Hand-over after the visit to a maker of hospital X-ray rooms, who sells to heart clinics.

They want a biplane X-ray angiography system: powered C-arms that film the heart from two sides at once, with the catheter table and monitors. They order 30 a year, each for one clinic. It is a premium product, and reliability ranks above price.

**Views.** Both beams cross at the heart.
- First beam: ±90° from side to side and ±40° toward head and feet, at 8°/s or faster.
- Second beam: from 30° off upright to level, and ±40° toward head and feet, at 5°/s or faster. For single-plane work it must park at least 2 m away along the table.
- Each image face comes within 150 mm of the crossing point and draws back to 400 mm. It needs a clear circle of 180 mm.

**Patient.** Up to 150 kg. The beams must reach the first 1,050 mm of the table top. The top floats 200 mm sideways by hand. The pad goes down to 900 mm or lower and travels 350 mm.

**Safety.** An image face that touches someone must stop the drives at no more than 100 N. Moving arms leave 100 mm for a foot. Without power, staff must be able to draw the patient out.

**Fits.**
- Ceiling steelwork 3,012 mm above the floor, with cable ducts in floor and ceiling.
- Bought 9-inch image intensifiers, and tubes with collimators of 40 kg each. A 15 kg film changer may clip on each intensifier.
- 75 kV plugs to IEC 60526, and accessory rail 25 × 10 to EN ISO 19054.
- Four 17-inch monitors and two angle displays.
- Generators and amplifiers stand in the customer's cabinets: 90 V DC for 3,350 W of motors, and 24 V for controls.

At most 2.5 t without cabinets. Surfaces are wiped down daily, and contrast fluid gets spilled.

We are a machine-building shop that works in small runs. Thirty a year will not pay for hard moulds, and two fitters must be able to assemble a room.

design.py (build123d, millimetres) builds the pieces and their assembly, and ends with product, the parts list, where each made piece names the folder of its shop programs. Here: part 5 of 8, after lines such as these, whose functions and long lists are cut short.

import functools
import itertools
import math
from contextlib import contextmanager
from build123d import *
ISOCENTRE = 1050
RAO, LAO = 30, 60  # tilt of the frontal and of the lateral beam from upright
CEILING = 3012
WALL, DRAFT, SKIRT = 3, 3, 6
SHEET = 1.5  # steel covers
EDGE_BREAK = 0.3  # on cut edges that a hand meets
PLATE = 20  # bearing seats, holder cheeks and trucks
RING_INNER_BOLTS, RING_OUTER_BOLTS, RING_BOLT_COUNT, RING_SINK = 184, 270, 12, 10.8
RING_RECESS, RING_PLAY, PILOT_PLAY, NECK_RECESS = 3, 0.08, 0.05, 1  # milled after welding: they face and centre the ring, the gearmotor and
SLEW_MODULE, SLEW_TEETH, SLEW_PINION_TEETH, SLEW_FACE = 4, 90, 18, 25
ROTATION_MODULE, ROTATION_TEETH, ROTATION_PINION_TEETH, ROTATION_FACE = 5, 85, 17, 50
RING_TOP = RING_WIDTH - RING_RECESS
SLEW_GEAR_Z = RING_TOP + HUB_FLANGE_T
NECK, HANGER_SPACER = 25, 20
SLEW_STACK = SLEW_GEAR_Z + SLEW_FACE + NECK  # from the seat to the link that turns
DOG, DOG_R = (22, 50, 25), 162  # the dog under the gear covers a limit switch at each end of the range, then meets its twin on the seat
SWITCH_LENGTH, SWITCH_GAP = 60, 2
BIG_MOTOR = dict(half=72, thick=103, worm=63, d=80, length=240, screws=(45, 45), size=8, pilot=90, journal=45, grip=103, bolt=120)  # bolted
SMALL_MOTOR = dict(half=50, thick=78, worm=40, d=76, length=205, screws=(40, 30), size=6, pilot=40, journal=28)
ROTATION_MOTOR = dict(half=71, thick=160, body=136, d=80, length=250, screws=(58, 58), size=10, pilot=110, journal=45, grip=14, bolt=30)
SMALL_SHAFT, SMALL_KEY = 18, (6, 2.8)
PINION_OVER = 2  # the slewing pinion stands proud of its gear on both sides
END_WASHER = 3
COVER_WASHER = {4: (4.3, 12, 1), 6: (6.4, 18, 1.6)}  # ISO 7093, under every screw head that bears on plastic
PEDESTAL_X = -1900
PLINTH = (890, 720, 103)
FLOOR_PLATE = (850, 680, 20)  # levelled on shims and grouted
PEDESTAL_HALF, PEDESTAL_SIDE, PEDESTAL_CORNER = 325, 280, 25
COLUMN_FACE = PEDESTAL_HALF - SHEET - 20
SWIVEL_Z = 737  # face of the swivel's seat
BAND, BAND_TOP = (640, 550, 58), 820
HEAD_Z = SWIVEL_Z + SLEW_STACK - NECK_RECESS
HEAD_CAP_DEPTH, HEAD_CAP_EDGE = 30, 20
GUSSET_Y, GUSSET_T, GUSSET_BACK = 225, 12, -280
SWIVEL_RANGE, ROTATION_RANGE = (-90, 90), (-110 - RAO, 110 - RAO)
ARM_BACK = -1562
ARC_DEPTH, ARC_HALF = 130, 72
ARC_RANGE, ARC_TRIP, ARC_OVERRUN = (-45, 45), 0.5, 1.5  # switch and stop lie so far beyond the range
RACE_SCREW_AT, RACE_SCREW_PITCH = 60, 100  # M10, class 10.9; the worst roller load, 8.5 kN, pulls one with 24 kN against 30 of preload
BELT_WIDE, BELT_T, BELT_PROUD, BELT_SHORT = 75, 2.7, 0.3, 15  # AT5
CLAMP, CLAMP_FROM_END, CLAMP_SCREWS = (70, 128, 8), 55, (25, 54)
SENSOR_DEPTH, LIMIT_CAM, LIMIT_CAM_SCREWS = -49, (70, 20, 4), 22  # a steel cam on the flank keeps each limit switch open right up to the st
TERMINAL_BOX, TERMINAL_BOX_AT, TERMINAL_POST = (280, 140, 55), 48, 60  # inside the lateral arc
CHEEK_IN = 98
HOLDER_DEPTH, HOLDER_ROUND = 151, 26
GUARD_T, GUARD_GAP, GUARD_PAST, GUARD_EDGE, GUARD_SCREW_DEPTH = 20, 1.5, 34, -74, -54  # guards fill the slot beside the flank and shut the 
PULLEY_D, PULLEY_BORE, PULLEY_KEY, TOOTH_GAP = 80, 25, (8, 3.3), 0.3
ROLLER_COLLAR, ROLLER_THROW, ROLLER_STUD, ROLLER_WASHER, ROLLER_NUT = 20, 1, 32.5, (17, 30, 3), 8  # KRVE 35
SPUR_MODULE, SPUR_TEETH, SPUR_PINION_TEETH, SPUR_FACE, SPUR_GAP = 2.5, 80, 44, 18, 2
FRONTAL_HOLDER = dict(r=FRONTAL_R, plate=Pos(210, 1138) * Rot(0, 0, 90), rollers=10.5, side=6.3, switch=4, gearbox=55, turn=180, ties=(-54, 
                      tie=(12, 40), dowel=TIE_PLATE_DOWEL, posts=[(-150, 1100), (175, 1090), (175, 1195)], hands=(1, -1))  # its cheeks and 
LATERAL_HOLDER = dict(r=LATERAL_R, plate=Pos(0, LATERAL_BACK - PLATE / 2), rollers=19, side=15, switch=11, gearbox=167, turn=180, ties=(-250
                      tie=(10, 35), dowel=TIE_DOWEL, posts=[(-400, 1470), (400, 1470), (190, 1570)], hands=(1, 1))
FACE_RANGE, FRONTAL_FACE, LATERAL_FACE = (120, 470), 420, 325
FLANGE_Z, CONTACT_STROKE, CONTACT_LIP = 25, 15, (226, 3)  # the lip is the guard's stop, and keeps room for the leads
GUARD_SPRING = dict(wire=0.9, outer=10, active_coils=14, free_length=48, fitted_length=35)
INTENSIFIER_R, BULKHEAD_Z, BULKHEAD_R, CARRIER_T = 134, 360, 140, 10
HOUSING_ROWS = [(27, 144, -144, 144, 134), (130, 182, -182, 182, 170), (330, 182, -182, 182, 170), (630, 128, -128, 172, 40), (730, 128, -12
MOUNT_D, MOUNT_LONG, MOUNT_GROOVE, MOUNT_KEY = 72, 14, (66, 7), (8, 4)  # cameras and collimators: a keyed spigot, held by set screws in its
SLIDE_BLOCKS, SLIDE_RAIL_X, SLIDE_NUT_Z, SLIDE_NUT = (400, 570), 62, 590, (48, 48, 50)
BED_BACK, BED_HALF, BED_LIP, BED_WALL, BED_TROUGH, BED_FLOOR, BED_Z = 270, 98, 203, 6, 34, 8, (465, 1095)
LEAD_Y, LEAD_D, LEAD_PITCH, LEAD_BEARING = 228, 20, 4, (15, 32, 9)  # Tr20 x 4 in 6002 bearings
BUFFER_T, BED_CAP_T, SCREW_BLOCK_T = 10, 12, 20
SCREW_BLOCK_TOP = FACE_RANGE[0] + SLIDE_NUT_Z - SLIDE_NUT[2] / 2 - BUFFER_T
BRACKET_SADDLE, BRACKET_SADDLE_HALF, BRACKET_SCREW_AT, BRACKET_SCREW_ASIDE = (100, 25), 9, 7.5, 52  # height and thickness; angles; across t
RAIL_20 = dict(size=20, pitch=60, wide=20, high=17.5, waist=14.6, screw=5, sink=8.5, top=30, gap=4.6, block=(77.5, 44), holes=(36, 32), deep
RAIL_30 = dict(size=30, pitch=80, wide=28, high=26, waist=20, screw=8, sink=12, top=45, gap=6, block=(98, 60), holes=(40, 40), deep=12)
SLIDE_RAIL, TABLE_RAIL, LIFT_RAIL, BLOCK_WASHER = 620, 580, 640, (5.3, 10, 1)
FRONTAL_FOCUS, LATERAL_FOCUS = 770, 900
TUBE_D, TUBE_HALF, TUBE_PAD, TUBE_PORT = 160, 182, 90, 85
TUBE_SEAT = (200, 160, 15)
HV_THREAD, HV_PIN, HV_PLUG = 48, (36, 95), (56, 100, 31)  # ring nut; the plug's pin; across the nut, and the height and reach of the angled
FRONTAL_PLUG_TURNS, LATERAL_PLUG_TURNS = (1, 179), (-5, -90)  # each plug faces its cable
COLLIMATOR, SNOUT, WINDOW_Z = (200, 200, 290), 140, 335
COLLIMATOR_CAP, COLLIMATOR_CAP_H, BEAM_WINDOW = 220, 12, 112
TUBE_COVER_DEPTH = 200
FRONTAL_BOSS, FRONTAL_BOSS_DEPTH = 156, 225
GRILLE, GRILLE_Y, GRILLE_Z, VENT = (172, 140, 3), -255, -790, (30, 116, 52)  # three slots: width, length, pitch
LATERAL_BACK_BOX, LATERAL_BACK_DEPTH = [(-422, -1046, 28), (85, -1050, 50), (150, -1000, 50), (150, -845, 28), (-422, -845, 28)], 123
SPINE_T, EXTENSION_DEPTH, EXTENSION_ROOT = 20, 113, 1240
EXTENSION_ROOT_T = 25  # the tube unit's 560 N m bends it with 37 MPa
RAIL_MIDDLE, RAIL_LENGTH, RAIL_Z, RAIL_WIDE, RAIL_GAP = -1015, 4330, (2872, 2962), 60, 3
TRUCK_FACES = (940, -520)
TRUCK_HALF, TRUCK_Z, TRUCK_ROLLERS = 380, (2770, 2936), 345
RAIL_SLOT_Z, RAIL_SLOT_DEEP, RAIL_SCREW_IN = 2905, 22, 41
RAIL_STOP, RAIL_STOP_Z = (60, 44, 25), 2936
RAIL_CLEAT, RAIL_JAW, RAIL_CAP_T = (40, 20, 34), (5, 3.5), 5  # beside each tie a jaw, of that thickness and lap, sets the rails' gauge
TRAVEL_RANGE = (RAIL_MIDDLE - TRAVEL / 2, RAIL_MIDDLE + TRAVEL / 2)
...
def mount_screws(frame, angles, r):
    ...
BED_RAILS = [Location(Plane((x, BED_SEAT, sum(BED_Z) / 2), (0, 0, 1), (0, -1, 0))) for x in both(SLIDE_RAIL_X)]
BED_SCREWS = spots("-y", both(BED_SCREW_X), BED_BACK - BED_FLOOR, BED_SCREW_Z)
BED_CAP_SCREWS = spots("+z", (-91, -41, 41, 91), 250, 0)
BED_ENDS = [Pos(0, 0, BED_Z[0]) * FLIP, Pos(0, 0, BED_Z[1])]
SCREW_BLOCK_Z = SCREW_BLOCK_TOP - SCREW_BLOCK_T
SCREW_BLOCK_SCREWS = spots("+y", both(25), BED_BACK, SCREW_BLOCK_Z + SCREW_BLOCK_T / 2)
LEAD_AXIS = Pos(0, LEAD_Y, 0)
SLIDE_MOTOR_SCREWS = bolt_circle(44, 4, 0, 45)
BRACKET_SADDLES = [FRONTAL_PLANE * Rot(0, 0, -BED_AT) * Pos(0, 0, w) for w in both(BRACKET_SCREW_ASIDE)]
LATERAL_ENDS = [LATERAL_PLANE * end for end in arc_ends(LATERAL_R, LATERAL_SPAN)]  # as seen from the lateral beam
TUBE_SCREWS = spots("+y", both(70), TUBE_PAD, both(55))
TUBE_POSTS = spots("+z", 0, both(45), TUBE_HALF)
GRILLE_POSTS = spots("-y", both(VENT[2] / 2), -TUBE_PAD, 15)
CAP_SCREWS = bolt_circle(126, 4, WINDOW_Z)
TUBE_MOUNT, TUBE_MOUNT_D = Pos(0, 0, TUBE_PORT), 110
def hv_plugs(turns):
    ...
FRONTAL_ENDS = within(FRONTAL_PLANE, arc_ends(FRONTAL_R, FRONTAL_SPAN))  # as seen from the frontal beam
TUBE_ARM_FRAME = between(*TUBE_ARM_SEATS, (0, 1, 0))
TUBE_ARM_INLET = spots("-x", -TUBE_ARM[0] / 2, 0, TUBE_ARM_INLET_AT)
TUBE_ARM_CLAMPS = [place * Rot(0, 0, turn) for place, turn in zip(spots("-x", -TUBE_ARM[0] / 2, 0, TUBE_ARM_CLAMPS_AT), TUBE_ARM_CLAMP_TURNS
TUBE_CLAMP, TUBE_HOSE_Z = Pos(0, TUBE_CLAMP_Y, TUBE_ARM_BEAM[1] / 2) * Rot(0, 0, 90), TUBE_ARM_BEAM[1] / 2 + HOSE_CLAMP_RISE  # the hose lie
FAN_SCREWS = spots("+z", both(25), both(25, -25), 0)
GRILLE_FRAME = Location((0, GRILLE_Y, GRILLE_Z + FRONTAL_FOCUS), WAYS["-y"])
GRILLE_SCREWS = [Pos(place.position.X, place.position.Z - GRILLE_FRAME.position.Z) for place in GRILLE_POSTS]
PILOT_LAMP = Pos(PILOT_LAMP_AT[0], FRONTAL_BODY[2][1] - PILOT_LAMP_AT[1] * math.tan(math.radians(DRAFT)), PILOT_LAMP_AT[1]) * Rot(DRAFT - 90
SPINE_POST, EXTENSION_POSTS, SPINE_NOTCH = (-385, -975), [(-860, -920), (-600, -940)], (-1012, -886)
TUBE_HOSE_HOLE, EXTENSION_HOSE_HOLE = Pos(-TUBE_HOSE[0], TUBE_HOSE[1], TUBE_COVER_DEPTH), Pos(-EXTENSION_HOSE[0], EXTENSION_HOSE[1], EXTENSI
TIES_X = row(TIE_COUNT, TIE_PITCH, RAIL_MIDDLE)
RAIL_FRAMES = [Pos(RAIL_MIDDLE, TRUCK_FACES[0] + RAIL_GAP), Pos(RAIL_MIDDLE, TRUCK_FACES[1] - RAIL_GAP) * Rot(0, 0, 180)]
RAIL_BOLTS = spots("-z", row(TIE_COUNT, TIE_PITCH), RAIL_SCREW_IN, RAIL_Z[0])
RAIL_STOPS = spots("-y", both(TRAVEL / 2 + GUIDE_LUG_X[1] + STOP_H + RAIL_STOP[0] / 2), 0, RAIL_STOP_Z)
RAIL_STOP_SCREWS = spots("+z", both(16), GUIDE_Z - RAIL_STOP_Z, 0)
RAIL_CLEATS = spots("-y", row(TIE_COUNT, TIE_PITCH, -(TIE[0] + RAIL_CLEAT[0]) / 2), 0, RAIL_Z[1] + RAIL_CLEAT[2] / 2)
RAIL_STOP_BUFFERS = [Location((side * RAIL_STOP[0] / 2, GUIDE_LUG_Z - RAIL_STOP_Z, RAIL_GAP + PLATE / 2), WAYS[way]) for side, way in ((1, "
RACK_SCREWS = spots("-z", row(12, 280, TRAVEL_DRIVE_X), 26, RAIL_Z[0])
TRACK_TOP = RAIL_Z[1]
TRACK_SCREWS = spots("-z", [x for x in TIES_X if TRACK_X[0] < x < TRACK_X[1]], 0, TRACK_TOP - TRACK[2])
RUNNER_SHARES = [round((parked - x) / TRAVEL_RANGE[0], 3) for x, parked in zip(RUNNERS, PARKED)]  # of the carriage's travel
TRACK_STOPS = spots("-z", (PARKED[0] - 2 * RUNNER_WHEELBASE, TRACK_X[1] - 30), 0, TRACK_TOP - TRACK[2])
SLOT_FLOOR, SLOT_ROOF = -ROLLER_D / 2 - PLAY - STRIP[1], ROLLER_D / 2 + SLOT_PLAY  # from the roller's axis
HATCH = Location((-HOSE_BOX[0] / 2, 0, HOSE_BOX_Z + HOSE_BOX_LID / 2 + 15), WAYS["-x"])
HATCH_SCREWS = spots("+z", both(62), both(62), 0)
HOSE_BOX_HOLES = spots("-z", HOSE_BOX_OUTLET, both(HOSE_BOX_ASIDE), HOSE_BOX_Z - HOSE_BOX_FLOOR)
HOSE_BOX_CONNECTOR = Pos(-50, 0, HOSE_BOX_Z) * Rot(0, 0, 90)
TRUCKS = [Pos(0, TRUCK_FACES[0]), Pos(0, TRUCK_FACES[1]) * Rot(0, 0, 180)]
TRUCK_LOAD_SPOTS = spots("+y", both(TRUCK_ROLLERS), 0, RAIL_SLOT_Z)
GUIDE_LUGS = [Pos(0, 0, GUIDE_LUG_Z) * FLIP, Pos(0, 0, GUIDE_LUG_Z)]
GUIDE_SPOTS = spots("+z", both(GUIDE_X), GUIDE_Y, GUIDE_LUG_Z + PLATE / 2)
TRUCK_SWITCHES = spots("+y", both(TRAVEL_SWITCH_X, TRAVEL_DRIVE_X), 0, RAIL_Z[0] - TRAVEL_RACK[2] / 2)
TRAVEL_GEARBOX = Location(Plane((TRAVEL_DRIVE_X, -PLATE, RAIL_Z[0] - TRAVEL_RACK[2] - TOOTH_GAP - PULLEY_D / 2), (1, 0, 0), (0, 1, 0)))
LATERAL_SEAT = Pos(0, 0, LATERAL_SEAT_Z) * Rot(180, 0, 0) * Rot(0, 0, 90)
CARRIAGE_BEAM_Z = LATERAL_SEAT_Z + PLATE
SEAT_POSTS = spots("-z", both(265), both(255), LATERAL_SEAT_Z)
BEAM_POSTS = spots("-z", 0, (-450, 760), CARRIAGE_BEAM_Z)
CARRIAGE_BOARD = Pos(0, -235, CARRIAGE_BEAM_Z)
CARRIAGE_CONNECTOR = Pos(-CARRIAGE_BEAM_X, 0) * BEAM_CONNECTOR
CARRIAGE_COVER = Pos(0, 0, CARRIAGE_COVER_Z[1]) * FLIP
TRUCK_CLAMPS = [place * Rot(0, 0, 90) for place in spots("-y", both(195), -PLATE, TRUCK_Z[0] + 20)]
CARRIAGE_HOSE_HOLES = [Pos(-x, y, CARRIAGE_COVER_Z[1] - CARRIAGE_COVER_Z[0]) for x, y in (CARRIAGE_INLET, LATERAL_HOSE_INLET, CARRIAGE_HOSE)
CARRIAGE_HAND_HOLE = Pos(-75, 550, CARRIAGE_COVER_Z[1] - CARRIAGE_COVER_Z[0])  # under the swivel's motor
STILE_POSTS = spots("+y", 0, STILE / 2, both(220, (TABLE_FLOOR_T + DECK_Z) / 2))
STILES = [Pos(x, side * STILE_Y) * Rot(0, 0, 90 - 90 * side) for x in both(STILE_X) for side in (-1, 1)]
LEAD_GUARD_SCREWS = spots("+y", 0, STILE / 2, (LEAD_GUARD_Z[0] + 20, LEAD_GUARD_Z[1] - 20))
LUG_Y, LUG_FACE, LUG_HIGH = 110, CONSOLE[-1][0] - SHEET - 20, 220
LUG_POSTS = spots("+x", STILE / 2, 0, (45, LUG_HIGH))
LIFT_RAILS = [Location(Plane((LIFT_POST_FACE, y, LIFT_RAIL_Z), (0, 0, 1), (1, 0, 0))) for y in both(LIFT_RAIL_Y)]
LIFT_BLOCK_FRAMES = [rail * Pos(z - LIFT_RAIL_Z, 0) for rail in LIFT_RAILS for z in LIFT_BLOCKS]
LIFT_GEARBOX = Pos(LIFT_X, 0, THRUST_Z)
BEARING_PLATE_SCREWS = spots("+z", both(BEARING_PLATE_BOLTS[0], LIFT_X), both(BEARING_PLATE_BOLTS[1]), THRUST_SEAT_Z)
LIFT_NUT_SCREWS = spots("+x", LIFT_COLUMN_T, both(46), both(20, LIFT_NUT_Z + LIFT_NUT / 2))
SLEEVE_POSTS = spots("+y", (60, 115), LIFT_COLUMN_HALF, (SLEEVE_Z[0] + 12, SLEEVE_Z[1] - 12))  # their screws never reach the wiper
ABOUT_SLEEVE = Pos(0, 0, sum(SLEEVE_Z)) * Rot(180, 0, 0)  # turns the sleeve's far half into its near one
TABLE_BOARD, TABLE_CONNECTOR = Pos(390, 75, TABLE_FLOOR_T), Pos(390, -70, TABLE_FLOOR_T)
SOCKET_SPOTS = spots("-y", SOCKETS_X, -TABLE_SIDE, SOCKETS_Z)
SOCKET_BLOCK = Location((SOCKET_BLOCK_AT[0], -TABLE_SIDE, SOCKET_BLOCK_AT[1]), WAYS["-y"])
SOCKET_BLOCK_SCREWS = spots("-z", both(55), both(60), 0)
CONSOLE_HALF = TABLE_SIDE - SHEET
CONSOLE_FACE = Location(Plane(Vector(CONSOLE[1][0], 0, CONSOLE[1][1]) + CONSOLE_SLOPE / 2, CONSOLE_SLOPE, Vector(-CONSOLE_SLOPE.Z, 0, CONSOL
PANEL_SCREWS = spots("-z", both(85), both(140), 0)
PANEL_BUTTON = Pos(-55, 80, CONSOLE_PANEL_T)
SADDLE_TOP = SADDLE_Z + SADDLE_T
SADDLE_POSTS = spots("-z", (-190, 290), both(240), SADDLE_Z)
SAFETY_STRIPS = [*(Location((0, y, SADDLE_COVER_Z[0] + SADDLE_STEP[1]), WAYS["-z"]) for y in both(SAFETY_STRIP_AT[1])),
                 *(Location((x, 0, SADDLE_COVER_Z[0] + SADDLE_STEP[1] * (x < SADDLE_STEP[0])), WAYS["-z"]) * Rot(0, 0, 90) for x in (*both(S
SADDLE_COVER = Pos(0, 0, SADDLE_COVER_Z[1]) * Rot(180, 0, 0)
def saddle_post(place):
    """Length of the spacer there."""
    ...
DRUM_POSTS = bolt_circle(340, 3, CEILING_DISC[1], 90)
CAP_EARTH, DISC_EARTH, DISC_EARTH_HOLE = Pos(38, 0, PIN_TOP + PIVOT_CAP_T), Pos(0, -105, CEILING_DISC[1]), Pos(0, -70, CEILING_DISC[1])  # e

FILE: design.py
def make_ceiling_disc(edge=EDGE_BREAK):
    """Its ceiling side is z = 0."""
    d, t = CEILING_DISC
    with BuildPart() as disc:
        Cylinder(d / 2, t, align=ABOVE)
        drill([Pos(0, 0, t)], 40, t)
        clear(bolt_circle(280, 6, t), 12, t)
        drill([DISC_EARTH_HOLE], 14, t)
        break_edges(disc, t, edge)
        tap([*DRUM_POSTS, DISC_EARTH], 6, t)
    return disc.part


def make_drum(edge=EDGE_BREAK):
    """Its closed end is z = 0."""
    high, bore = CEILING - DRUM_Z - 1, PIVOT_TUBE[0] / 2 + 3
    with BuildPart() as drum:
        turned(folded([(bore, 0), (DRUM / 2, 0), (DRUM / 2, high)], SHEET, 12))
        break_edges(drum, SHEET, edge)
        clear(reversed_at(raised(DRUM_POSTS, -CEILING_DISC[1]), 0), 6, SHEET)
    return drum.part


# ---- Layout. Each piece is fitted in the order of assembly: where it stands, what it moves with, and the way it comes in.
# Every screw, stud and limit switch is set with medium-strength thread lock.
UP, DOWN, ALONG_X, BACK_X, ALONG_Y, BACK_Y = (0, 0, 1), (0, 0, -1), (1, 0, 0), (-1, 0, 0), (0, 1, 0), (0, -1, 0)
ROOM = Pos()
PLACES, BODIES, JOINS, ORDER, JOINTS, COUPLES, STOPS, DRIVES = {}, {"room": []}, [], [[]], [], [], [], []
SPRINGS, FOLLOWERS = [], []


def point(frame, at=(0, 0, 0)):
    return [round(v, 4) + 0 for v in (frame * Pos(*at)).position]


def heading(frame, way=UP):
    return [round(v, 7) + 0 for v in (frame * Pos(*way)).position - frame.position]


def copy_of(name, body, place):
    PLACES.setdefault(name, []).append(place)
    BODIES.setdefault(body, []).append(f"{name}-{len(PLACES[name])}")
    return BODIES[body][-1]


def placed(name, piece):
    return [place * piece for place in PLACES[name]]


def put(copies, frame, way, travel):
    """way is one direction, or a list of straight moves from the piece's place outward; both as the frame sees them."""
    motion = {"path": [heading(frame, move) for move in way]} if isinstance(way, list) else {"from": heading(frame, way), "travel": travel}
    ORDER[-1].append({"put": copies, **motion})


def fit(name, body, places, way=UP, travel=120, **joins):
    """Copies that come in the same way share a step. weld=, glue=, press= name what each is joined to."""
    places = places if isinstance(places, list) else [places]
    copies = [copy_of(name, body, place) for place in places]
    for _, group in itertools.groupby(zip(copies, places), lambda pair: pair[0] if isinstance(way, list) else heading(pair[1], way)):
        group = list(group)
        put([copy for copy, _ in group], group[0][1], way, travel)
    for kind, others in joins.items():
        JOINS.extend([copy, other, kind] for copy in copies for other in others)
    return copies


def fit_unit(parts, frame, way=UP, travel=120):
    """A bought unit: its parts, (name, body) or (name, body, place), go in together."""
    copies = [copy_of(part[0], part[1], part[2] if len(part) > 2 else frame) for part in parts]
    put(copies, frame, way, travel)
    return copies


def drawn_in(name, body, places, clear_of, out=None):
    """Along its own axis; where it sits deep inside, after a move from the side (out, in the room's coordinates)."""
    if out is None:
        return fit(name, body, places, UP, clear_of)
    copies = [copy_of(name, body, place) for place in places]
    for copy, place in zip(copies, places):
        ORDER[-1].append({"put": [copy], "path": [heading(place, (0, 0, clear_of)), *(list(move) for move in out)]})
    return copies


def screw(kind, size, length, body, places, out=None):
    return drawn_in(f"{kind} screw M{size}x{length}", body, places, length + 15, out)


def spacer(length, body, places, size=6, out=None):
    return drawn_in(f"Spacer M{size}x{length}", body, places, 30, out)


@contextmanager
def aside(name, frame, way, travel=300):
    ORDER.append([])
    yield
    steps = ORDER.pop()
    ORDER[-1].append({"group": name, "steps": steps})
    put([f"@{name}"], frame, way, travel)


def cover_screws(body, places, size=6, length=12):
    """Button screws on large washers, for plastic."""
    fit(f"Cover washer M{size}", body, places, UP, 20)
    screw("Button", size, length, body, raised(places, COVER_WASHER[size][2]))


def cover(name, body, place, posts, length, way=UP, travel=300, wall=WALL):
    """A cover that stands on spacers and is held by button screws."""
    spacer(length, body, posts)
    copies = fit(name, body, place, way, travel)
    if wall == SHEET:
        screw("Button", 6, 12, body, raised(posts, length + wall))
    else:
        cover_screws(body, raised(posts, length + wall))
    return copies


def joint(name, kind, on, moves, frame, axis=UP, **words):
    JOINTS.append({"name": name, "type": kind, "on": on, "moves": moves, "at": point(frame), "axis": heading(frame, axis), **words})


def drive(name, by, rated, peak, speed):
    DRIVES.append({"joint": name, "by": by, "rated": rated, "peak": peak, "speed": speed, "brake": True})


def stops(name, ends, pairs):
    STOPS.extend({"joint": name, "at": end, "between": list(pair)} for end, pair in zip(ends, pairs))


def junction_board(body, frame, out=None):
    spacer(BOARD_POST, body, within(frame, BOARD_SCREWS), 3, out)
    drawn_in("Junction board", body, [frame * Pos(0, 0, BOARD_POST)], 60, out)
    screw("Cap", 3, 6, body, within(frame, raised(BOARD_SCREWS, BOARD_POST + BOARD[2])), out)


def base_connector(body, frame, out=None):
    drawn_in("Base connector", body, [frame], 60, out)
    screw("Cap", 6, 10, body, within(frame, raised(CONNECTOR_SCREWS, 4)), out)
    screw("Cap", 6, 8, body, [frame * EARTH_STUD], out)


def end_washer(name, size, body, place):
    fit(name, body, place, UP, 30)
    screw("Button", size, 16, body, [place * Pos(0, 0, END_WASHER)])


def eccentric_rollers(body, places):
    studs = reversed_at([spot * Pos(ROLLER_THROW, 0) for spot in places], PLATE)
    fit("Eccentric roller", body, places, UP, 60)
    fit("Roller washer", body, studs, UP, 30)
    fit("Roller nut", body, raised(studs, ROLLER_WASHER[2]), UP, 30)


def panel_sockets(body, places, wall):
    fit("Panel socket", body, places, UP, 60)
    fit("Panel nut", body, reversed_at(places, wall), UP, 40)


def slewing_drive(name, on, moves, seat, limits, piece, unit, gears, rated, peak, motor_way=DOWN, out=None):
    """Everything from the seat to the neck; the link's bolts draw the stack together."""
    pair, teeth, pinion_teeth, face, spot = gears
    rotor, gearbox = f"{name} pinion", seat * spot
    home, mesh = -sum(limits) / 2, math.degrees(math.atan(spot.position.Y / spot.position.X))
    phase = mesh + (180 * (1 - teeth % 2) + (mesh - home) * teeth) / pinion_teeth  # a tooth meets a gap
    shaft, wheel = seat * Pos(spot.position) * Rot(0, 0, phase), seat * Rot(0, 0, home) * Pos(0, 0, SLEW_GEAR_Z)
    fit("Stop dog", on, within(seat, slew_stops(limits)), UP, 40)
    screw("Countersunk", 10, 35, on, within(seat, slew_stop_screws(limits)))
    fit_unit([("Slewing ring outer", on), ("Slewing ring inner", moves)], seat * Pos(0, 0, -RING_RECESS), UP, 80)
    screw("Cap", 10, 40, on, within(seat, raised(OUTER_BOLTS, RING_TOP - RING_SINK)))
    motor = fit_unit([(piece, on), (f"{piece} shaft", rotor, shaft)], gearbox, motor_way, 140)
    screw("Cap", unit["size"], unit["bolt"], on, within(gearbox, reversed_at(gearbox_screws(unit), unit["grip"])), out)
    fit("Limit switch", on, within(seat, raised(slew_switches(limits), SLEW_GEAR_Z - DOG[2] - SWITCH_GAP)), UP, 90)
    fit("Ring hub", moves, seat * Pos(0, 0, RING_TOP), UP, 60)
    with aside(f"{name} gear", wheel, UP, 100):
        gear = fit(f"{pair} gear", moves, wheel)
        fit("Stop dog", moves, wheel * Pos(DOG_R, 0, -DOG[2]), DOWN, 40)
        screw("Button", 10, 40, moves, within(wheel * Pos(DOG_R, 0, SLEW_FACE), DOG_SCREWS))
    pinion = fit(f"{pair} pinion", rotor, shaft * Pos(0, 0, PLATE + SLEW_GEAR_Z + SLEW_FACE - face - PINION_OVER), UP, 70)
    end_washer("Large end washer", 8, rotor, shaft * Pos(0, 0, PLATE + SLEW_GEAR_Z + SLEW_FACE + PINION_OVER))
    fit("Ring neck", moves, seat * Pos(0, 0, SLEW_GEAR_Z + SLEW_FACE), UP, 70)
    joint(name, "hinge", on, moves, seat, range=list(limits))
    joint(rotor, "hinge", on, rotor, shaft)
    COUPLES.append({"follows": rotor, "drive": name, "ratio": -teeth / pinion_teeth, "between": pinion + gear})
    drive(name, motor, rated, peak, 3 if name == "pedestal swivel" else 10)  # the controller slows the pedestal's, so that the face of a level beam halts within its guard's stroke


# 3000 rpm, and 5 to 1 after the gearmotor. The swivels lift nothing.
SWIVEL_GEARS = ("Slewing", SLEW_TEETH, SLEW_PINION_TEETH, SLEW_FACE, SLEW_GEARBOX)
ROTATION_GEARS = ("Rotation", ROTATION_TEETH, ROTATION_PINION_TEETH, ROTATION_FACE, ROTATION_GEARBOX)
SWIVEL_DRIVE = ("Swivel gearmotor", BIG_MOTOR, SWIVEL_GEARS, 1050, 1600)  # 500 W, 300 to 1 at 47 percent
ROTATION_DRIVE = ("Rotation gearmotor", ROTATION_MOTOR, ROTATION_GEARS, 2400, 3000)  # 750 W, 320 to 1 at 85 percent gives 3080; the amplifier limits it


# Floor stand
PEDESTAL = Pos(PEDESTAL_X, 0, 0)
FRONTAL = Pos(0, 0, ISOCENTRE) * Rot(RAO, 0, 0)
LATERAL = Pos(0, 0, ISOCENTRE) * Rot(-LAO, 0, 0)
ARM = FRONTAL * Location(Plane((ARM_BACK, 0, 0), (0, 1, 0), (1, 0, 0)))
FRONTAL_ARC, LATERAL_ARC = FRONTAL * FRONTAL_PLANE, LATERAL * LATERAL_PLANE
HALVES = [ROOM, Rot(0, 0, 180)]


def tie_plate(name, dowel, body, frame, holder, way=UP, **joins):
    """The plate between a holder's cheeks, with its dowels."""
    plate = fit(name, body, frame, way, **joins)
    for k, side in enumerate(within(frame, CHEEKS)):
        fit(dowel, body, within(side, dowel_spots(holder, k)), UP, 50, press=plate)


def fit_pedestal():
    floor = fit("Pedestal floor plate", "room", PEDESTAL)
    columns = within(PEDESTAL, HALVES)
    channels = [fit("Column channel", "room", column, UP, 200, weld=floor)[0] for column in columns]
    fit("Swivel seat", "room", PEDESTAL, weld=channels)
    between = [(-200, 0, 0), (0, -600, 0)]
    junction_board("room", PEDESTAL * COLUMN_BOARD, between)
    base_connector("room", PEDESTAL * COLUMN_CONNECTOR, between)
    slewing_drive("pedestal swivel", "room", "pedestal head", PEDESTAL * SWIVEL_SEAT_FACE, SWIVEL_RANGE, *SWIVEL_DRIVE, [(0, 0, -140), (96, 0, 0), (0, 700, 0)], [(96, 0, 0), (0, 700, 0)])
    cover("Plinth", "room", PEDESTAL, within(PEDESTAL, PLINTH_POSTS), PLINTH[2] - WALL - FLOOR_PLATE[2], UP, 900)
    for half in columns:
        cover("Pedestal band", "room", half * Pos(0, 0, BAND_TOP - BAND[2]), within(half, BAND_POSTS), BAND_TOP - WALL - SWIVEL_Z, ALONG_Y)
    posts = [column * place for column in columns for place in COLUMN_POSTS]
    spacer(20, "room", posts)
    fit("Pedestal cover", "room", columns, ALONG_Y, 400)
    screw("Button", 6, 12, "room", raised(posts, PEDESTAL_HALF - COLUMN_FACE))

    body, seat = "pedestal head", PEDESTAL * ROTATION_SEAT
    with aside("head frame", ROOM, UP):
        base = fit("Head base", body, PEDESTAL)
        front = fit("Rotation seat", body, seat, BACK_Y, weld=base)
        for gusset in GUSSETS:
            fit("Head gusset", body, PEDESTAL * gusset, ALONG_Y, 600, weld=base + front)
    screw("Cap", 10, 100, body, within(PEDESTAL, raised(INNER_BOLTS, HEAD_Z + PLATE)))
    slewing_drive("frontal rotation", body, "offset arm", seat * ROTATION_SEAT_FACE, ROTATION_RANGE, *ROTATION_DRIVE)
    cover("Head hood", body, PEDESTAL, [PEDESTAL * gusset * place for gusset in GUSSETS for place in HOOD_POSTS], 30, [(16, 0, 3), (9, 0, 20), (0, 0, 700)], wall=SHEET)
    for name, side, hand in (("Head cap near", Location(Plane.XZ), 1), ("Head cap far", Location(Plane.XZ) * FLIP, -1)):
        posts = within(PEDESTAL * side, [Pos(hand * x, z, GUSSET_Y + GUSSET_T) for x, z in CAP_POSTS])
        cover(name, body, PEDESTAL * side * Pos(0, 0, PEDESTAL_SIDE - HEAD_CAP_DEPTH), posts, 40)

    body = "offset arm"
    casting = fit("Offset arm", body, ARM)
    screw("Cap", 10, 100, body, within(ARM, raised(INNER_BOLTS, PLATE)))
    fit("Arm cap", body, ARM)
    screw("Button", 5, 12, body, within(ARM, raised(ARM_CAP_SPOTS, SHEET)))
    fit("Hose grommet", body, ARM * ARM_OUTLET, UP, 20, press=casting)
    fit("Hose clamp", body, ARM * ARM_CLAMP, UP, 40)
    foot = FRONTAL_ARC * BACK_PLATE_FACE
    with aside("holder stem", foot, UP, 120):
        stem = fit("Holder stem", body, FRONTAL_ARC * STEM_FRAME)
        fit("Holder back plate", body, foot, DOWN, weld=stem)
        tie_plate("Holder tie plate", "Tie plate dowel", body, FRONTAL_ARC, FRONTAL_HOLDER, BACK_X, weld=stem)
    screw("Cap", 12, 45, body, within(foot, BACK_PLATE_SCREWS))


def fit_arc(stand, body, frame, holder, span, rated, speed, trims):
    """The holder is built up round its arc: one cheek with the drive, the arc, then the other cheek."""
    word, moves = stand.lower(), f"{stand.lower()} arc"
    pulley_body, pinion_body, name = f"{word} pulley", f"{word} pinion", f"{word} slide"
    cheeks = within(frame, CHEEKS)
    gearbox = cheeks[0] * holder_gearbox(holder)
    pulley, pinion = frame * pulley_centre(holder) * Rot(0, 0, holder["gearbox"]), cheeks[0] * spur_centre(holder) * Rot(0, 0, 180 / SPUR_PINION_TEETH)
    motor, shells, names = [], [], ["" if hand > 0 else " near" for hand in holder["hands"]]

    def cheek_with_rollers(k):
        place = cheeks[k]
        with aside(f"{word} cheek {k + 1}", place, UP):
            plate = fit(f"{stand} cheek{names[k]}", body, place)
            rings = fit_unit([("Pulley bearing outer", body), ("Pulley bearing inner", pulley_body)], place * pulley_centre(holder), DOWN, 40)
            JOINS.append([rings[0], plate[0], "press"])
            fit("Side roller", body, within(place, side_roller_spots(holder)), UP, 110)
            fit("Load roller", body, within(place, load_roller_spots(holder, False)), UP, 50)
            eccentric_rollers(body, within(place, load_roller_spots(holder, True)))
            fit(f"{stand} guard", body, place, DOWN, 40)
            screw("Countersunk", 8, 35, body, within(place, raised(guard_screws(holder), GUARD_T)))
            for hood in within(place, hood_frames(holder)):
                fit("Roller hood", body, hood, UP, 40)
                screw("Countersunk", 5, 30, body, within(hood, raised(HOOD_SCREWS, GUARD_T)))
            if k == 0:
                fit("Limit switch", body, within(place, raised(holder_switches(holder), CHEEK_IN - ARC_HALF - LIMIT_CAM[2] - SWITCH_GAP)), UP, 90)
                motor.extend(fit_unit([("Arc gearmotor", body), ("Arc gearmotor shaft", pinion_body, pinion)], gearbox, DOWN, 100))
                screw("Countersunk", 6, 30, body, within(gearbox, raised(gearbox_screws(SMALL_MOTOR), PLATE)))
            elif holder is FRONTAL_HOLDER:
                base_connector(body, place * HOLDER_CONNECTOR)
        screw("Cap", *holder["tie"], body, within(place, raised(tie_spots(holder, k), PLATE)))
        return rings[1]

    rings = [cheek_with_rollers(0)]
    with aside(f"{word} pulley shaft", pulley, DOWN):
        shaft = fit("Pulley shaft", pulley_body, pulley)
        fit("Pulley key", pulley_body, pulley * Pos(PULLEY_BORE / 2 - KEY_SUNK[PULLEY_KEY[0]], 0, 0), ALONG_X, 40)
        wheel = fit("Arc pulley", pulley_body, pulley, DOWN, 220)
        screw("Set", 8, 10, pulley_body, [pulley * PULLEY_LOCK])
    fit_unit([(f"{stand} belt bight", body), *(("Belt idler", body, axle) for axle in within(frame, idler_axles(holder)))], frame, DOWN, 220)
    screw("Countersunk", 10, 35, body, within(cheeks[0], raised(idler_axles(holder), PLATE)))
    fit("Gear key", pulley_body, pulley * Pos(SMALL_SHAFT / 2 - KEY_SUNK[SMALL_KEY[0]], 0, SPUR_Z + SPUR_FACE / 2), ALONG_X, 30)
    gears = fit("Pulley gear", pulley_body, pulley * Pos(0, 0, SPUR_Z), UP, 60) + fit("Pulley pinion", pinion_body, pinion * Pos(0, 0, PLATE + SPUR_GAP), UP, 60)
    end_washer("Small end washer", 6, pulley_body, pulley * Pos(0, 0, SPUR_Z + SPUR_FACE))
    end_washer("Small end washer", 6, pinion_body, pinion * Pos(0, 0, PLATE + SPUR_GAP + SPUR_FACE))
    with aside(f"{word} arc", frame, DOWN):
        bow = fit(f"{stand} arc", moves, frame)
        for race in within(frame, race_frames(span)):
            fit(f"{stand} race", moves, race, UP, 60)
            screw("Countersunk", 10, 35, moves, within(race, race_screws(holder["r"], span, RACE_SCREW_AT - RACE_MIDDLE)))
        belt = fit(f"{stand} belt", moves, frame, (*polar(1, sum(span) / 2), 0), 300)
        for clamp in within(frame, raised(clamp_frames(holder["r"], span), BELT_PROUD)):
            fit("Belt clamp", moves, clamp, UP, 40)
            screw("Countersunk", 6, 20, moves, within(clamp, raised(CLAMP_SPOTS, CLAMP[2])))
        for cam in within(frame, limit_cams(holder)):
            fit("Limit cam", moves, cam, UP, 20)
            screw("Countersunk", 4, 12, moves, within(cam, raised(CAM_SPOTS, LIMIT_CAM[2])))
        fit("Sleeved stop", moves, within(frame, arc_stops(holder)), UP, 40)
        if holder is LATERAL_HOLDER:
            fit("Hose grommet", moves, within(frame, LATERAL_GROMMETS), UP, 20, press=bow)
            fit("Hose clamp", moves, within(frame, LATERAL_HOSE_CLAMP), UP, 40)
    rings.append(cheek_with_rollers(1))
    screw("Countersunk", 10, 35, body, within(cheeks[1], raised(idler_axles(holder), PLATE)))
    JOINS.extend([ring, shaft[0], "press"] for ring in rings)
    for k, side in enumerate((ROOM, FLIP)):
        posts = within(cheeks[k], raised(on_cheek(holder, k, spots_on(holder["posts"], 0)), PLATE))
        shells += cover(f"{stand} holder cover{names[k]}", body, frame * side, posts, HOLDER_DEPTH - WALL - CHEEK_IN - PLATE, travel=200)
    for piece, place, side in trims:
        fit(piece, body, frame * place, (side, 0, 0), 15, glue=shells)
    joint(name, "hinge", body, moves, frame, range=list(ARC_RANGE))
    joint(pulley_body, "hinge", body, pulley_body, pulley)
    joint(pinion_body, "hinge", body, pinion_body, pinion)
    COUPLES.append({"follows": pulley_body, "drive": name, "ratio": -2 * holder["r"] / PULLEY_D, "between": wheel + belt, "unit": True})
    COUPLES.append({"follows": pinion_body, "drive": pulley_body, "ratio": -SPUR_TEETH / SPUR_PINION_TEETH, "between": gears[::-1]})
    drive(name, motor, rated, 2 * rated, speed)


def profile_rails(stem, rail, length, on, moves, rails, blocks, screw_length, end=1, way=UP, out=None):
    """The blocks are run on from one end, after the rails are screwed down."""
    for frame in rails:
        fit(f"{stem} rail", on, frame, way, 60)
        screw("Cap", rail["screw"], screw_length, on, within(frame, rail_screws(rail, length)), out)
    for frame in rails:
        for x in sorted(blocks, key=lambda x: end * x):
            fit(f"{stem} block", moves, frame * Pos(x, 0), [(end * (length + rail["block"][0] + 1) / 2 - x, 0, 0), (0, 0, 200)])


def fit_guard(word, on, unit, tube):
    """Three springs hold it out against three shoulder screws; each stands in a pocket of the ring and over a screw's head on the flange."""
    body = f"{word} face guard"
    screw("Cap", 4, 8, on, within(unit, SPRING_SEATS))
    for seat in within(unit, SPRING_SEATS):
        SPRINGS.append({"copy": fit("Guard spring", on, seat, UP, 20)[0], "from": [on, point(seat)], "to": [body, point(seat, (0, 0, GUARD_SPRING["fitted_length"]))]})
    with aside(f"{word} face", unit, DOWN, 60):
        rim = fit("Contact ring", body, unit)
        fit("Contact pad", body, unit * PAD_END, UP, 60, glue=rim)
        fit("Pad end cap", body, unit * PAD_END, ALONG_X, 30, glue=rim)
        fit("Scatter grid", body, unit, DOWN, 30, glue=rim)
        for k, spot in enumerate(within(unit, SWITCH_SPOTS)):
            pin = f"{word} guard plunger {k + 1}"
            case, plunger = fit_unit([("Guard switch", body), ("Guard switch plunger", pin)], spot, UP, 60)
            JOINS.append([case, *rim, "glue"])
            joint(pin, "slide", body, pin, spot, range=[-CONTACT_STROKE - 1, 1])
            FOLLOWERS.append({"joint": pin, "between": [plunger, *tube], "toward": 1})
    heads = fit("Shoulder screw", on, within(unit, INTENSIFIER_FACE_TAPS), UP, 70)
    joint(body, "slide", on, body, unit, range=[0, CONTACT_STROKE])
    stops(body, (0, CONTACT_STROKE), [rim + heads[:1], rim + tube])

def fit_intensifier(word, frame, face, cameras):
    """The bed with its screw drive, then the carrier, the intensifier and its optics."""
    on, body, rotor, name = f"{word} arc", f"{word} intensifier", f"{word} lead screw", f"{word} intensifier travel"
    unit, lead, sideways = frame * Pos(0, 0, face), frame * LEAD_AXIS, [(400, 0, 0)]
    fit("Slide bed", on, frame, BACK_Y)
    screw("Countersunk", 8, 16, on, within(frame, BED_SCREWS))
    profile_rails("Slide", RAIL_20, SLIDE_RAIL, on, body, within(frame, BED_RAILS), [face + z - sum(BED_Z) / 2 for z in SLIDE_BLOCKS], 20, -1, out=[heading(frame, (0, -60, 0)), (400, 0, 0)])

    def screw_bearing(seat, place, way):
        rings = fit_unit([("Screw bearing outer", on), ("Screw bearing inner", rotor)], place, way, 30)
        JOINS.append([rings[0], seat[0], "press"])
        return rings[1:]

    foot, head = within(frame, BED_ENDS)
    with aside(f"{word} screw drive", frame, BACK_Y, 150):  # both bearings are pressed on while the screw's ends are free; the gearmotor slips on last
        ends = fit("Screw block", on, frame)
        rings = screw_bearing(ends, lead * Pos(0, 0, SCREW_BLOCK_TOP - LEAD_BEARING[2]), UP)
        with aside(f"{word} screw and nut", frame, UP, 80):
            spindle, nut = fit_unit([("Lead screw", rotor, lead), ("Lead nut", body, unit)], frame)
            below, above = both(SLIDE_NUT[2] / 2, SLIDE_NUT_Z)
            buffers = [fit("Slide buffer", body, unit * LEAD_AXIS * Pos(0, 0, z), way, BED_Z[1] - BED_Z[0], glue=[nut])[0] for z, way in ((below - BUFFER_T, DOWN), (above, UP))]
        with aside(f"{word} bed head", head, UP, 60):
            ends += fit("Bed head cap", on, head)
            rings += screw_bearing(ends[1:], head * LEAD_AXIS, DOWN)
        JOINS.extend([ring, spindle, "press"] for ring in rings)
        motor = fit_unit([("Slide gearmotor", on), ("Slide gearmotor output", rotor)], lead * Pos(0, 0, SCREW_BLOCK_Z), DOWN, 40)
        screw("Countersunk", 4, 30, on, within(lead * Pos(0, 0, SCREW_BLOCK_TOP), SLIDE_MOTOR_SCREWS))
    screw("Countersunk", 6, 20, on, within(frame, SCREW_BLOCK_SCREWS))
    fit("Bed foot cap", on, foot)
    screw("Cap", 6, 25, on, [end * place for end in (foot, head) for place in raised(BED_CAP_SCREWS, BED_CAP_T)])

    with aside(f"{word} carrier", frame, BACK_Y):
        plate = fit("Slide plate", body, unit)
        spine = fit("Carrier spine", body, unit * SIDE, BACK_X, weld=plate)
        fit("Bulkhead", body, unit, DOWN, weld=spine)
    fit("Block washer", body, within(unit, raised(SLIDE_BLOCK_SCREWS, CARRIER_T)), UP, 20)
    screw("Cap", 5, 16, body, within(unit, raised(SLIDE_BLOCK_SCREWS, CARRIER_T + BLOCK_WASHER[2])))
    screw("Cap", 6, 20, body, within(unit, raised(SLIDE_NUT_SCREWS, CARRIER_T)))
    tube = fit("Image intensifier", body, unit, [(0, 0, -20), (0, -400, 0)])
    screw("Cap", 8, 25, body, within(unit, raised(INTENSIFIER_SCREWS, CARRIER_T)))
    optics = fit("Light distributor", body, unit, [(0, 0, 12), (0, -300, 0)])
    screw("Cap", 6, 16, body, within(unit, raised(DISTRIBUTOR_SCREWS, 8)), [heading(frame, (0, -400, 0))])
    fit("Television camera", body, unit, BACK_Y, 200)
    screw("Cap", 6, 20, body, within(unit, raised(TV_SCREWS, 8)), [heading(frame, (0, 0, 110)), *sideways])
    for piece, side, hand in (("Intensifier cover right", SIDES[0], 1), ("Intensifier cover left", SIDES[1], -1)):
        posts = within(unit * side, spots_on(HOUSING_POSTS, HOUSING_PAD))
        top_post = [unit * side * Pos(hand * HOUSING_TOP_POST[0], HOUSING_TOP_POST[1], SPINE_T / 2)]
        top_length = HOUSING_ROWS[-1][1] - WALL - SPINE_T // 2
        spacer(top_length, body, top_post)
        cover(piece, body, unit * side, posts, 40)
        cover_screws(body, raised(top_post, top_length + WALL))
    fit_guard(word, body, unit, tube)
    for piece, port in zip(cameras, PORTS):
        fit("Port seal", body, unit * port, UP, 30, glue=optics)
        fit(piece, body, unit * port, UP, 200)
        screw("Set", 6, 12, body, mount_screws(unit * port, PORT_SCREWS, MOUNT_GROOVE[0] / 2 + 12))
    travel = [end - face for end in FACE_RANGE]
    joint(name, "slide", on, body, unit, range=travel)
    joint(rotor, "hinge", on, rotor, lead * Pos(0, 0, SCREW_BLOCK_TOP))
    COUPLES.append({"follows": rotor, "drive": name, "ratio": -360 / LEAD_PITCH, "between": [spindle, nut], "unit": True})
    stops(name, travel, zip(buffers, ends))
    drive(name, motor, 1200, 2400, 25)  # 100 W at 3000 rpm, 8 to 1


def fit_tube(body, focus, turn, plug_turns):
    """Housing and collimator, on the seat that is already there."""
    housing = focus * Rot(0, 0, turn)
    with aside(f"{body} tube", housing, BACK_Y):
        fit("X-ray tube housing", body, housing)
        fit("Collimator", body, housing)
        screw("Set", 6, 20, body, mount_screws(housing * TUBE_MOUNT, TUBE_PORT_SCREWS, MOUNT_GROOVE[0] / 2 + 20))
    screw("Cap", 10, 35, body, within(housing, raised(TUBE_SCREWS, TUBE_SEAT[2])))
    fit("High-voltage plug", body, within(housing, hv_plugs(plug_turns)), UP, HV_PIN[1] + 15)


def collimator_cap(body, focus):
    fit("Collimator cap", body, focus * Pos(0, 0, WINDOW_Z + WALL - COLLIMATOR_CAP_H), UP, 40)
    cover_screws(body, within(focus, raised(CAP_SCREWS, WALL)), 4, 10)


def fit_frontal_chain():
    body, focus = "frontal arc", FRONTAL * Pos(0, 0, -FRONTAL_FOCUS)
    head, foot = within(FRONTAL, FRONTAL_ENDS)
    fit("Arc end plate", body, head)
    screw("Cap", 12, 30, body, within(head, raised(END_SPOTS, CARRIER_T)))
    with aside("bed bracket", FRONTAL, DOWN):
        bracket = fit("Bed bracket", body, FRONTAL)
        fit("Bracket plate", body, FRONTAL, BACK_Y, weld=bracket)
        fit("Bracket saddle", body, within(FRONTAL, BRACKET_SADDLES), BACK_Y, weld=bracket)
        fit("Bracket cap", body, FRONTAL, ALONG_Y, weld=bracket)
    screw("Cap", 10, 120, body, within(FRONTAL_ARC, raised(BRACKET_SPOTS, BRACKET_SADDLE[0])))
    fit_intensifier("frontal", FRONTAL, FRONTAL_FACE, ("Cine camera", "Spot camera"))
    along = FRONTAL * TUBE_ARM_FRAME
    with aside("tube arm", foot, UP, 60):
        arm = fit("Tube arm", body, along)
        fit("Tube arm root", body, foot, DOWN, weld=arm)
        beam = fit("Tube arm beam", body, focus, ALONG_X, weld=arm)
        fit("Tube arm cap", body, focus, ALONG_Y, weld=beam)
        fit("Tube seat", body, focus, BACK_Y, weld=beam)
        fit("Lead grommet", body, within(along, TUBE_ARM_INLET), UP, 20, press=arm)
        fit("Hose clamp", body, [*within(along, TUBE_ARM_CLAMPS), focus * TUBE_CLAMP], UP, 40)
    screw("Cap", 12, 40, body, within(foot, raised(END_SPOTS, PLATE)), [heading(foot, (0, 0, 100))])
    fit_tube(body, focus, 0, FRONTAL_PLUG_TURNS)
    grille = focus * GRILLE_FRAME
    spacer(80, body, within(focus, GRILLE_POSTS))
    spacer(-GRILLE_Y - TUBE_PAD - 80, body, within(focus, raised(GRILLE_POSTS, 80)))
    with aside("grille", grille, UP, 80):
        fit("Grille", body, grille)
        fit("Fan", body, grille, DOWN)
        screw("Button", 4, 10, body, within(grille, raised(FAN_SCREWS, GRILLE[2])))
    screw("Button", 6, 12, body, within(grille, raised(GRILLE_SCREWS, GRILLE[2])))
    length, left, posts = FRONTAL_BOSS_DEPTH - WALL - TUBE_HALF, FRONTAL * SIDES[1], within(focus * SIDES[1], TUBE_POSTS)
    cover("Frontal tube cover right", body, FRONTAL * SIDES[0], within(focus * SIDES[0], TUBE_POSTS), length)
    spacer(length, body, posts)
    with aside("tube cover with its lamp", left, UP):
        fit("Frontal tube cover left", body, left)
        fit("Pilot lamp", body, left * PILOT_LAMP, UP, 40)
        fit("Panel nut", body, reversed_at([left * PILOT_LAMP], WALL), UP, 40)
    cover_screws(body, raised(posts, length + WALL))
    collimator_cap(body, focus)


def fit_lateral_chain():
    body, focus = "lateral arc", LATERAL * Pos(0, 0, -LATERAL_FOCUS)
    near, far = within(LATERAL, LATERAL_ENDS)
    with aside("bed hanger", far, UP):
        hanger = fit("Bed hanger", body, LATERAL)
        fit("Hanger rib", body, LATERAL, ALONG_Y, weld=hanger)
    screw("Cap", 12, 30, body, within(far, raised(END_SPOTS, CARRIER_T)))
    fit_intensifier("lateral", LATERAL, LATERAL_FACE, ("Dose sensor", "Cine camera"))
    with aside("tube extension", near, UP):
        spine = fit("Extension spine", body, LATERAL * SIDE)
        fit("Extension root", body, near, DOWN, weld=spine)
        fit("Tube seat", body, focus * Rot(0, 0, 180), BACK_Y, weld=spine)
    screw("Cap", 12, 45, body, within(near, raised(END_SPOTS, EXTENSION_ROOT_T)))
    fit_tube(body, focus, 180, LATERAL_PLUG_TURNS)
    for word, side, hand in (("right", SIDES[0], 1), ("left", SIDES[1], -1)):
        on_spine = lambda points: within(LATERAL * side, [Pos(hand * y, z, SPINE_T / 2) for y, z in points])
        length = LATERAL_BACK_DEPTH - WALL - SPINE_T // 2
        spacer(length, body, on_spine([SPINE_POST]))
        cover(f"Lateral tube cover {word}", body, LATERAL * side, within(focus * side, TUBE_POSTS), TUBE_COVER_DEPTH - WALL - TUBE_HALF)
        cover_screws(body, raised(on_spine([SPINE_POST]), length + WALL))
        cover(f"Extension cover {word}", body, LATERAL * side, on_spine(EXTENSION_POSTS), EXTENSION_DEPTH - WALL - SPINE_T // 2)
    for hole, shell in ((TUBE_HOSE_HOLE, "Lateral tube cover left-1"), (EXTENSION_HOSE_HOLE, "Extension cover left-1")):
        fit("Hose grommet", body, LATERAL * SIDES[1] * hole, UP, 20, press=[shell])
    collimator_cap(body, focus)
    box = LATERAL_ARC * BOX_FRAME * Pos(0, 0, TERMINAL_POST + WALL - TERMINAL_BOX[2] + 0.01)
    posts = within(LATERAL_ARC * BOX_FRAME, raised(BOX_POSTS, 0.01))
    spacer(TERMINAL_POST, body, posts)
    with aside("terminal box", box, UP, 120):
        fit("Terminal box", body, box)
        fit("Socket plate", body, box * Pos(0, 0, TERMINAL_BOX[2]), UP, 30)
        panel_sockets(body, within(box, raised(BOX_SOCKETS, SHEET)), WALL + SHEET)
    cover_screws(body, raised(posts, TERMINAL_POST + WALL))


def fit_ceiling():
    ties = fit("Ceiling tie", "room", [Pos(x, 0, RAIL_Z[1]) * Rot(0, 0, 90) for x in TIES_X], DOWN)
    for frame, step in zip(RAIL_FRAMES, (1, -1)):
        cleats = within(frame, RAIL_CLEATS)
        for place, tie in zip(cleats, ties[::step]):
            fit("Rail cleat", "room", place, BACK_X, 40, weld=[tie])
        fit("Rail jaw", "room", cleats, UP, 30)
        screw("Cap", 10, 25, "room", raised(cleats, RAIL_JAW[0]))
    for frame in RAIL_FRAMES:
        rail = fit("Ceiling rail", "room", frame, DOWN)
        screw("Cap", 8, 100, "room", within(frame, RAIL_BOLTS))
        fit("Rail strip", "room", frame * Pos(0, RAIL_SLOT_DEEP / 2, RAIL_SLOT_Z + SLOT_FLOOR), [(0, 0, 5), (0, -40, 0)], glue=rail)
        fit("Guide strip", "room", frame, BACK_Y, 20, glue=rail)
    rack = fit("Travel rack", "room", RAIL_FRAMES[0], DOWN, 40)
    screw("Cap", 5, 14, "room", within(RAIL_FRAMES[0], raised(RACK_SCREWS, RACK_FLANGE[1])))
    track, room = Pos(0, TRACK_Y), "room"
    fit("Hose track", room, track, DOWN)
    screw("Countersunk", 6, 12, room, within(track, TRACK_SCREWS))
    for k, (x, share) in enumerate(zip(RUNNERS, RUNNER_SHARES)):
        body = f"hose runner {k + 1}"
        fit("Hose runner", body, track * Pos(x, 0), ALONG_X, TRACK_X[1] - x + 60)
        joint(body, "slide", room, body, track * Pos(x, 0, TRACK_TOP - TRACK[1] / 2), ALONG_X, range=[share * end for end in TRAVEL_RANGE])
        COUPLES.append({"follows": body, "drive": "ceiling travel", "ratio": share, "cable": True})  # the hoses drag and push the runners, at no fixed ratio
    screw("Cap", 6, 10, room, within(track, TRACK_STOPS))
    box = Pos(HOSE_BOX_X, TRACK_Y)
    with aside("hose box", ROOM, DOWN):
        floor = fit("Hose box floor", room, box)
        fit("Hose box flange", room, box, UP, weld=fit("Hose box", room, box, UP, weld=floor))
        fit("Hose grommet", room, within(box, HOSE_BOX_HOLES), UP, 20, press=floor)
        base_connector(room, box * HOSE_BOX_CONNECTOR)
    fit("Hose box lid", room, box * HATCH, UP, 40)
    screw("Button", 5, 8, room, within(box * HATCH, raised(HATCH_SCREWS, SHEET)))

    body, rotor, name = "carriage", "travel pinion", "ceiling travel"
    with aside("carriage", ROOM, ALONG_X, RAIL_MIDDLE + RAIL_LENGTH / 2 + 2 * TRUCK_HALF):
        seat = fit("Carriage seat", body, ROOM)
        beams = [fit("Carriage beam", body, Pos(x, 0), UP, weld=seat)[0] for x in both(CARRIAGE_BEAM_X)]
        trucks = [fit(piece, body, frame, ALONG_Y, weld=beams)[0] for piece, frame in zip(("Drive truck", "Idle truck"), TRUCKS)]
        lugs = [fit("Guide lug", body, within(frame, GUIDE_LUGS), BACK_Y, 60, weld=[plate]) for frame, plate in zip(TRUCKS, trucks)]
        for frame in TRUCKS:
            fit("Load roller", body, within(frame, TRUCK_LOAD_SPOTS), UP, 50)
            eccentric_rollers(body, within(frame, GUIDE_SPOTS))
        fit("Limit switch", body, within(TRUCKS[0], raised(TRUCK_SWITCHES, RAIL_GAP - SWITCH_GAP)), UP, 90)
        fit("Hose clamp", body, within(TRUCKS[0], TRUCK_CLAMPS), UP, 40)
        gearbox = TRUCKS[0] * TRAVEL_GEARBOX
        motor = fit_unit([("Travel gearmotor", body), ("Travel gearmotor shaft", rotor)], gearbox, DOWN, 100)
        screw("Countersunk", 6, 30, body, within(gearbox, raised(gearbox_screws(SMALL_MOTOR), PLATE)))
        pinion = fit("Travel pinion", rotor, gearbox * Pos(0, 0, PLATE + SPUR_GAP), UP, 60)
        end_washer("Small end washer", 6, rotor, gearbox * Pos(0, 0, PLATE + SPUR_GAP + SPUR_FACE))
        base_connector(body, CARRIAGE_CONNECTOR)
        junction_board(body, CARRIAGE_BOARD)
        slewing_drive("lateral swivel", body, "lateral holder", LATERAL_SEAT, LATERAL_SWIVEL_RANGE, *SWIVEL_DRIVE)
        fit("Hanger spacer", "lateral holder", LATERAL_SEAT * Pos(0, 0, SLEW_STACK))
        screw("Countersunk", 10, 100, "lateral holder", within(LATERAL_SEAT, raised(STACK_SCREWS, SLEW_STACK + HANGER_SPACER)))
    buffers = []
    for k, frame in enumerate(RAIL_FRAMES):
        for side in (-1, 1):
            fit("Rail cap", room, frame * Pos(side * (RAIL_LENGTH + RAIL_CAP_T) / 2, 0), (side, 0, 0), 30, glue=[f"Ceiling rail-{k + 1}"])
        for stop, seat in zip(within(frame, RAIL_STOPS), RAIL_STOP_BUFFERS):
            fit("Rail stop", room, stop, UP, 40)
            screw("Cap", 10, 45, room, within(stop, raised(RAIL_STOP_SCREWS, RAIL_STOP[2])))
            buffers += fit("Rubber buffer", room, stop * seat, UP, 40)
    joint(name, "slide", room, body, Pos(0, TRUCK_FACES[0], RAIL_SLOT_Z), ALONG_X, range=list(TRAVEL_RANGE))
    joint(rotor, "hinge", body, rotor, gearbox)
    COUPLES.append({"follows": rotor, "drive": name, "ratio": -math.degrees(2 / PULLEY_D), "between": pinion + rack, "unit": True})
    stops(name, TRAVEL_RANGE, zip(lugs[0], buffers))
    drive(name, motor, 1100, 2200, 100)  # 200 W at 3000 rpm, 120 to 1 at 60 percent
    crown = CARRIAGE_COVER_Z[0] + CARRIAGE_WALL
    for piece, side in (("Carriage cover near", -1), ("Carriage cover far", 1)):
        posts = [Pos(x, 0) * place for x in both(CARRIAGE_BEAM_X) for place in BEAM_POSTS if place.position.Y * side > 0]
        spacer(CARRIAGE_BEAM_Z - crown, body, posts)
        cover(piece, body, CARRIAGE_COVER, [place for place in SEAT_POSTS if place.position.Y * side > 0], LATERAL_SEAT_Z - crown, wall=CARRIAGE_WALL)
        cover_screws(body, raised(posts, CARRIAGE_BEAM_Z - CARRIAGE_COVER_Z[0]))
    fit("Hose grommet", body, within(CARRIAGE_COVER, CARRIAGE_HOSE_HOLES), UP, 20, press=["Carriage cover far-1"])
    fit("Blind grommet", body, CARRIAGE_COVER * CARRIAGE_HAND_HOLE, UP, 20, press=["Carriage cover far-1"])
    body = "lateral holder"
    with aside("holder hanger", LATERAL_ARC, BACK_Y, 120):
        tie_plate("Holder hanger", "Holder dowel", body, LATERAL_ARC, LATERAL_HOLDER)
    screw("Cap", 10, 120, body, within(LATERAL_ARC * HANGER_FACE, HANGER_BOLTS))


TABLE = Pos(TABLE_X, 0, 0)

def fit_table_base():
    room, body, rotor, name = "room", "table lift", "lift screw", "table lift"
    floor = fit("Table floor plate", room, TABLE)
    fit("Lift post", room, TABLE, weld=floor)
    legs = fit("Thrust leg", room, [TABLE * Pos(0, y) for y in both(THRUST_LEG_Y)], weld=floor)
    fit("Thrust plate", room, TABLE, weld=legs)
    stiles, lugs = within(TABLE, STILES), [TABLE * Pos(LUG_FACE - STILE / 2, y) for y in both(LUG_Y)]
    fit("Stile", room, stiles, weld=floor)
    fit("Console lug", room, lugs, weld=floor)
    profile_rails("Lift", RAIL_30, LIFT_RAIL, room, body, within(TABLE, LIFT_RAILS), [z - LIFT_RAIL_Z for z in LIFT_BLOCKS], 25, 1, [(0, 0, 20), (LIFT_RAIL, 0, 0)], [(0, 0, 700)])
    gearbox = TABLE * LIFT_GEARBOX
    motor = fit_unit([("Lift gearmotor", room), ("Lift gearmotor output", rotor)], gearbox, [(0, 0, -4.5), (110, 0, 0), (0, 0, 400)])
    screw("Countersunk", 6, 30, room, within(gearbox, raised(gearbox_screws(SMALL_MOTOR), PLATE)))
    junction_board(room, TABLE * TABLE_BOARD)
    base_connector(room, TABLE * TABLE_CONNECTOR)
    axis = TABLE * Pos(LIFT_X, 0)
    with aside("lift screw", ROOM, UP, 600):
        spindle, nut = fit_unit([("Ball screw", rotor, axis), ("Ball nut", body, TABLE)], ROOM)
        buffers = [fit("Lift buffer", rotor, axis * Pos(0, 0, z), way, 100, glue=[spindle])[0] for z, way in ((LIFT_SHOULDER, DOWN), (LIFT_SCREW_TOP - BUFFER_T, UP))]
        end_washer("Large end washer", 8, rotor, axis * Pos(0, 0, LIFT_SCREW_TOP))
        fit("Thrust collar", rotor, axis * Pos(0, 0, THRUST_SEAT_Z + THRUST_H), DOWN)
        rings = fit_unit([("Thrust bearing seat", room), ("Thrust bearing washer", rotor), ("Thrust bearing balls", rotor)], axis * Pos(0, 0, THRUST_SEAT_Z), DOWN)
        fit("Bearing plate", room, TABLE, DOWN)
        under = gearbox * Pos(0, 0, PLATE - END_PLAY) * FLIP
        fit("Sliding washer", rotor, under)
        fit("Lock nut", rotor, under * Pos(0, 0, SLIDING_WASHER[2]))
    screw("Cap", 10, 30, room, within(TABLE, BEARING_PLATE_SCREWS))
    JOINS.append([rings[1], spindle, "press"])
    with aside("lift column", ROOM, UP, 700):
        column = fit("Lift column", body, TABLE)
        saddle = fit("Saddle", body, TABLE, weld=column)
        for side in (-1, 1):
            fit("Saddle rib", body, TABLE * Pos(0, side * (LIFT_COLUMN_HALF + STILE / 2)), (0, side, 0), 300, weld=column + saddle)
        stiffeners = fit("Saddle stiffener", body, [TABLE * Pos(0, y) for y in both(STIFFENER_Y)], weld=saddle)
        fit("Saddle curb", body, [TABLE * Pos(x, 0) for x in CURB_X], weld=saddle + stiffeners)
        fit("Cross stop", body, TABLE, weld=saddle)
        fit("Saddle lid", body, TABLE * Pos(0, 0, SADDLE_TOP + WALL - LID_DEPTH), glue=saddle)
        for place in SADDLE_POSTS:
            spacer(saddle_post(place), body, [TABLE * place])
        fit("Safety strip", body, within(TABLE, SAFETY_STRIPS), UP, 30, glue=fit("Saddle cover", body, TABLE * SADDLE_COVER, UP, 700))
        cover_screws(body, [TABLE * place * Pos(0, 0, saddle_post(place) + WALL) for place in SADDLE_POSTS])
    screw("Cap", 8, 20, body, [TABLE * frame * place for frame in LIFT_BLOCK_FRAMES for place in raised(block_screws(RAIL_30), LIFT_COLUMN_T)], [(600, 0, 150)])
    screw("Cap", 10, 25, body, within(TABLE, raised(LIFT_NUT_SCREWS, 15)))
    sleeves = [cover("Sleeve", body, TABLE * side, within(TABLE * side, SLEEVE_POSTS), 30, [(0, 0, -30 * hand), (0, 400, 0)], wall=SHEET) for side, hand in ((ROOM, 1), (ABOUT_SLEEVE, -1))]
    fit("Height scale", body, TABLE * Location((SCALE_X, -SLEEVE_SIDE, sum(SLEEVE_Z) / 2), WAYS["-y"]), UP, 60, glue=sleeves[1])
    fit("Lead guard", room, TABLE, BACK_X, 450)
    screw("Cap", 5, 25, room, [stile * place for stile in stiles[::2] for place in LEAD_GUARD_SCREWS])
    posts = [stile * place for stile in stiles for place in STILE_POSTS]
    spacer(15, room, posts)
    fit("Base cover far", room, TABLE, ALONG_Y, 300)
    with aside("socket panel", ROOM, BACK_Y):
        fit("Base cover near", room, TABLE)
        fit("Control socket", room, TABLE * SOCKET_SPOTS[0], UP, 60)
        fit("Control socket nut", room, reversed_at([TABLE * SOCKET_SPOTS[0]], SHEET), UP, 40)
        panel_sockets(room, within(TABLE, SOCKET_SPOTS[1:]), SHEET)
        fit("Socket block", room, TABLE * SOCKET_BLOCK)
        screw("Button", 4, 8, room, within(TABLE * SOCKET_BLOCK, raised(SOCKET_BLOCK_SCREWS, SHEET)))
    screw("Button", 6, 12, room, raised(posts, 15 + SHEET))
    decks = fit("Deck", room, within(TABLE, HALVES), ALONG_Y, 300)
    screw("Button", 6, 12, room, [stile * Pos(0, 0, TABLE_BASE_TOP) for stile in stiles])
    fit("Deck wiper", room, within(TABLE, HALVES), [(0, 0, 10), (0, 300, 0)], glue=decks)
    posts, panel = [lug * place for lug in lugs for place in LUG_POSTS], TABLE * CONSOLE_FACE
    spacer(20, room, posts)
    with aside("console", ROOM, ALONG_X, 400):
        hood = fit("Console hood", room, TABLE)
        for side in (-1, 1):
            fit("Console side", room, TABLE * Pos(0, side * (CONSOLE_HALF + SHEET / 2)), (0, side, 0), weld=hood)
        fit("Console seal", room, TABLE, UP, 30, glue=hood)
        fit("Console panel", room, panel)
        screw("Button", 4, 5, room, within(panel, raised(PANEL_SCREWS, SHEET)))
        fit("Lamp button", room, panel * PANEL_BUTTON, UP, 60)
    screw("Button", 6, 12, room, raised(posts, 20 + SHEET))
    joint(name, "slide", room, body, TABLE * Pos(0, 0, LIFT_RAIL_Z), range=list(LIFT_RANGE))
    joint(rotor, "hinge", room, rotor, gearbox)
    COUPLES.append({"follows": rotor, "drive": name, "ratio": -360 / LIFT_LEAD, "between": [spindle, nut], "unit": True})
    stops(name, LIFT_RANGE, [(nut, buffer) for buffer in buffers])
    drive(name, motor, 9000, 18000, 20)  # 400 W at 3000 rpm, 12 to 1; its amplifier trips if it has to pull the table down
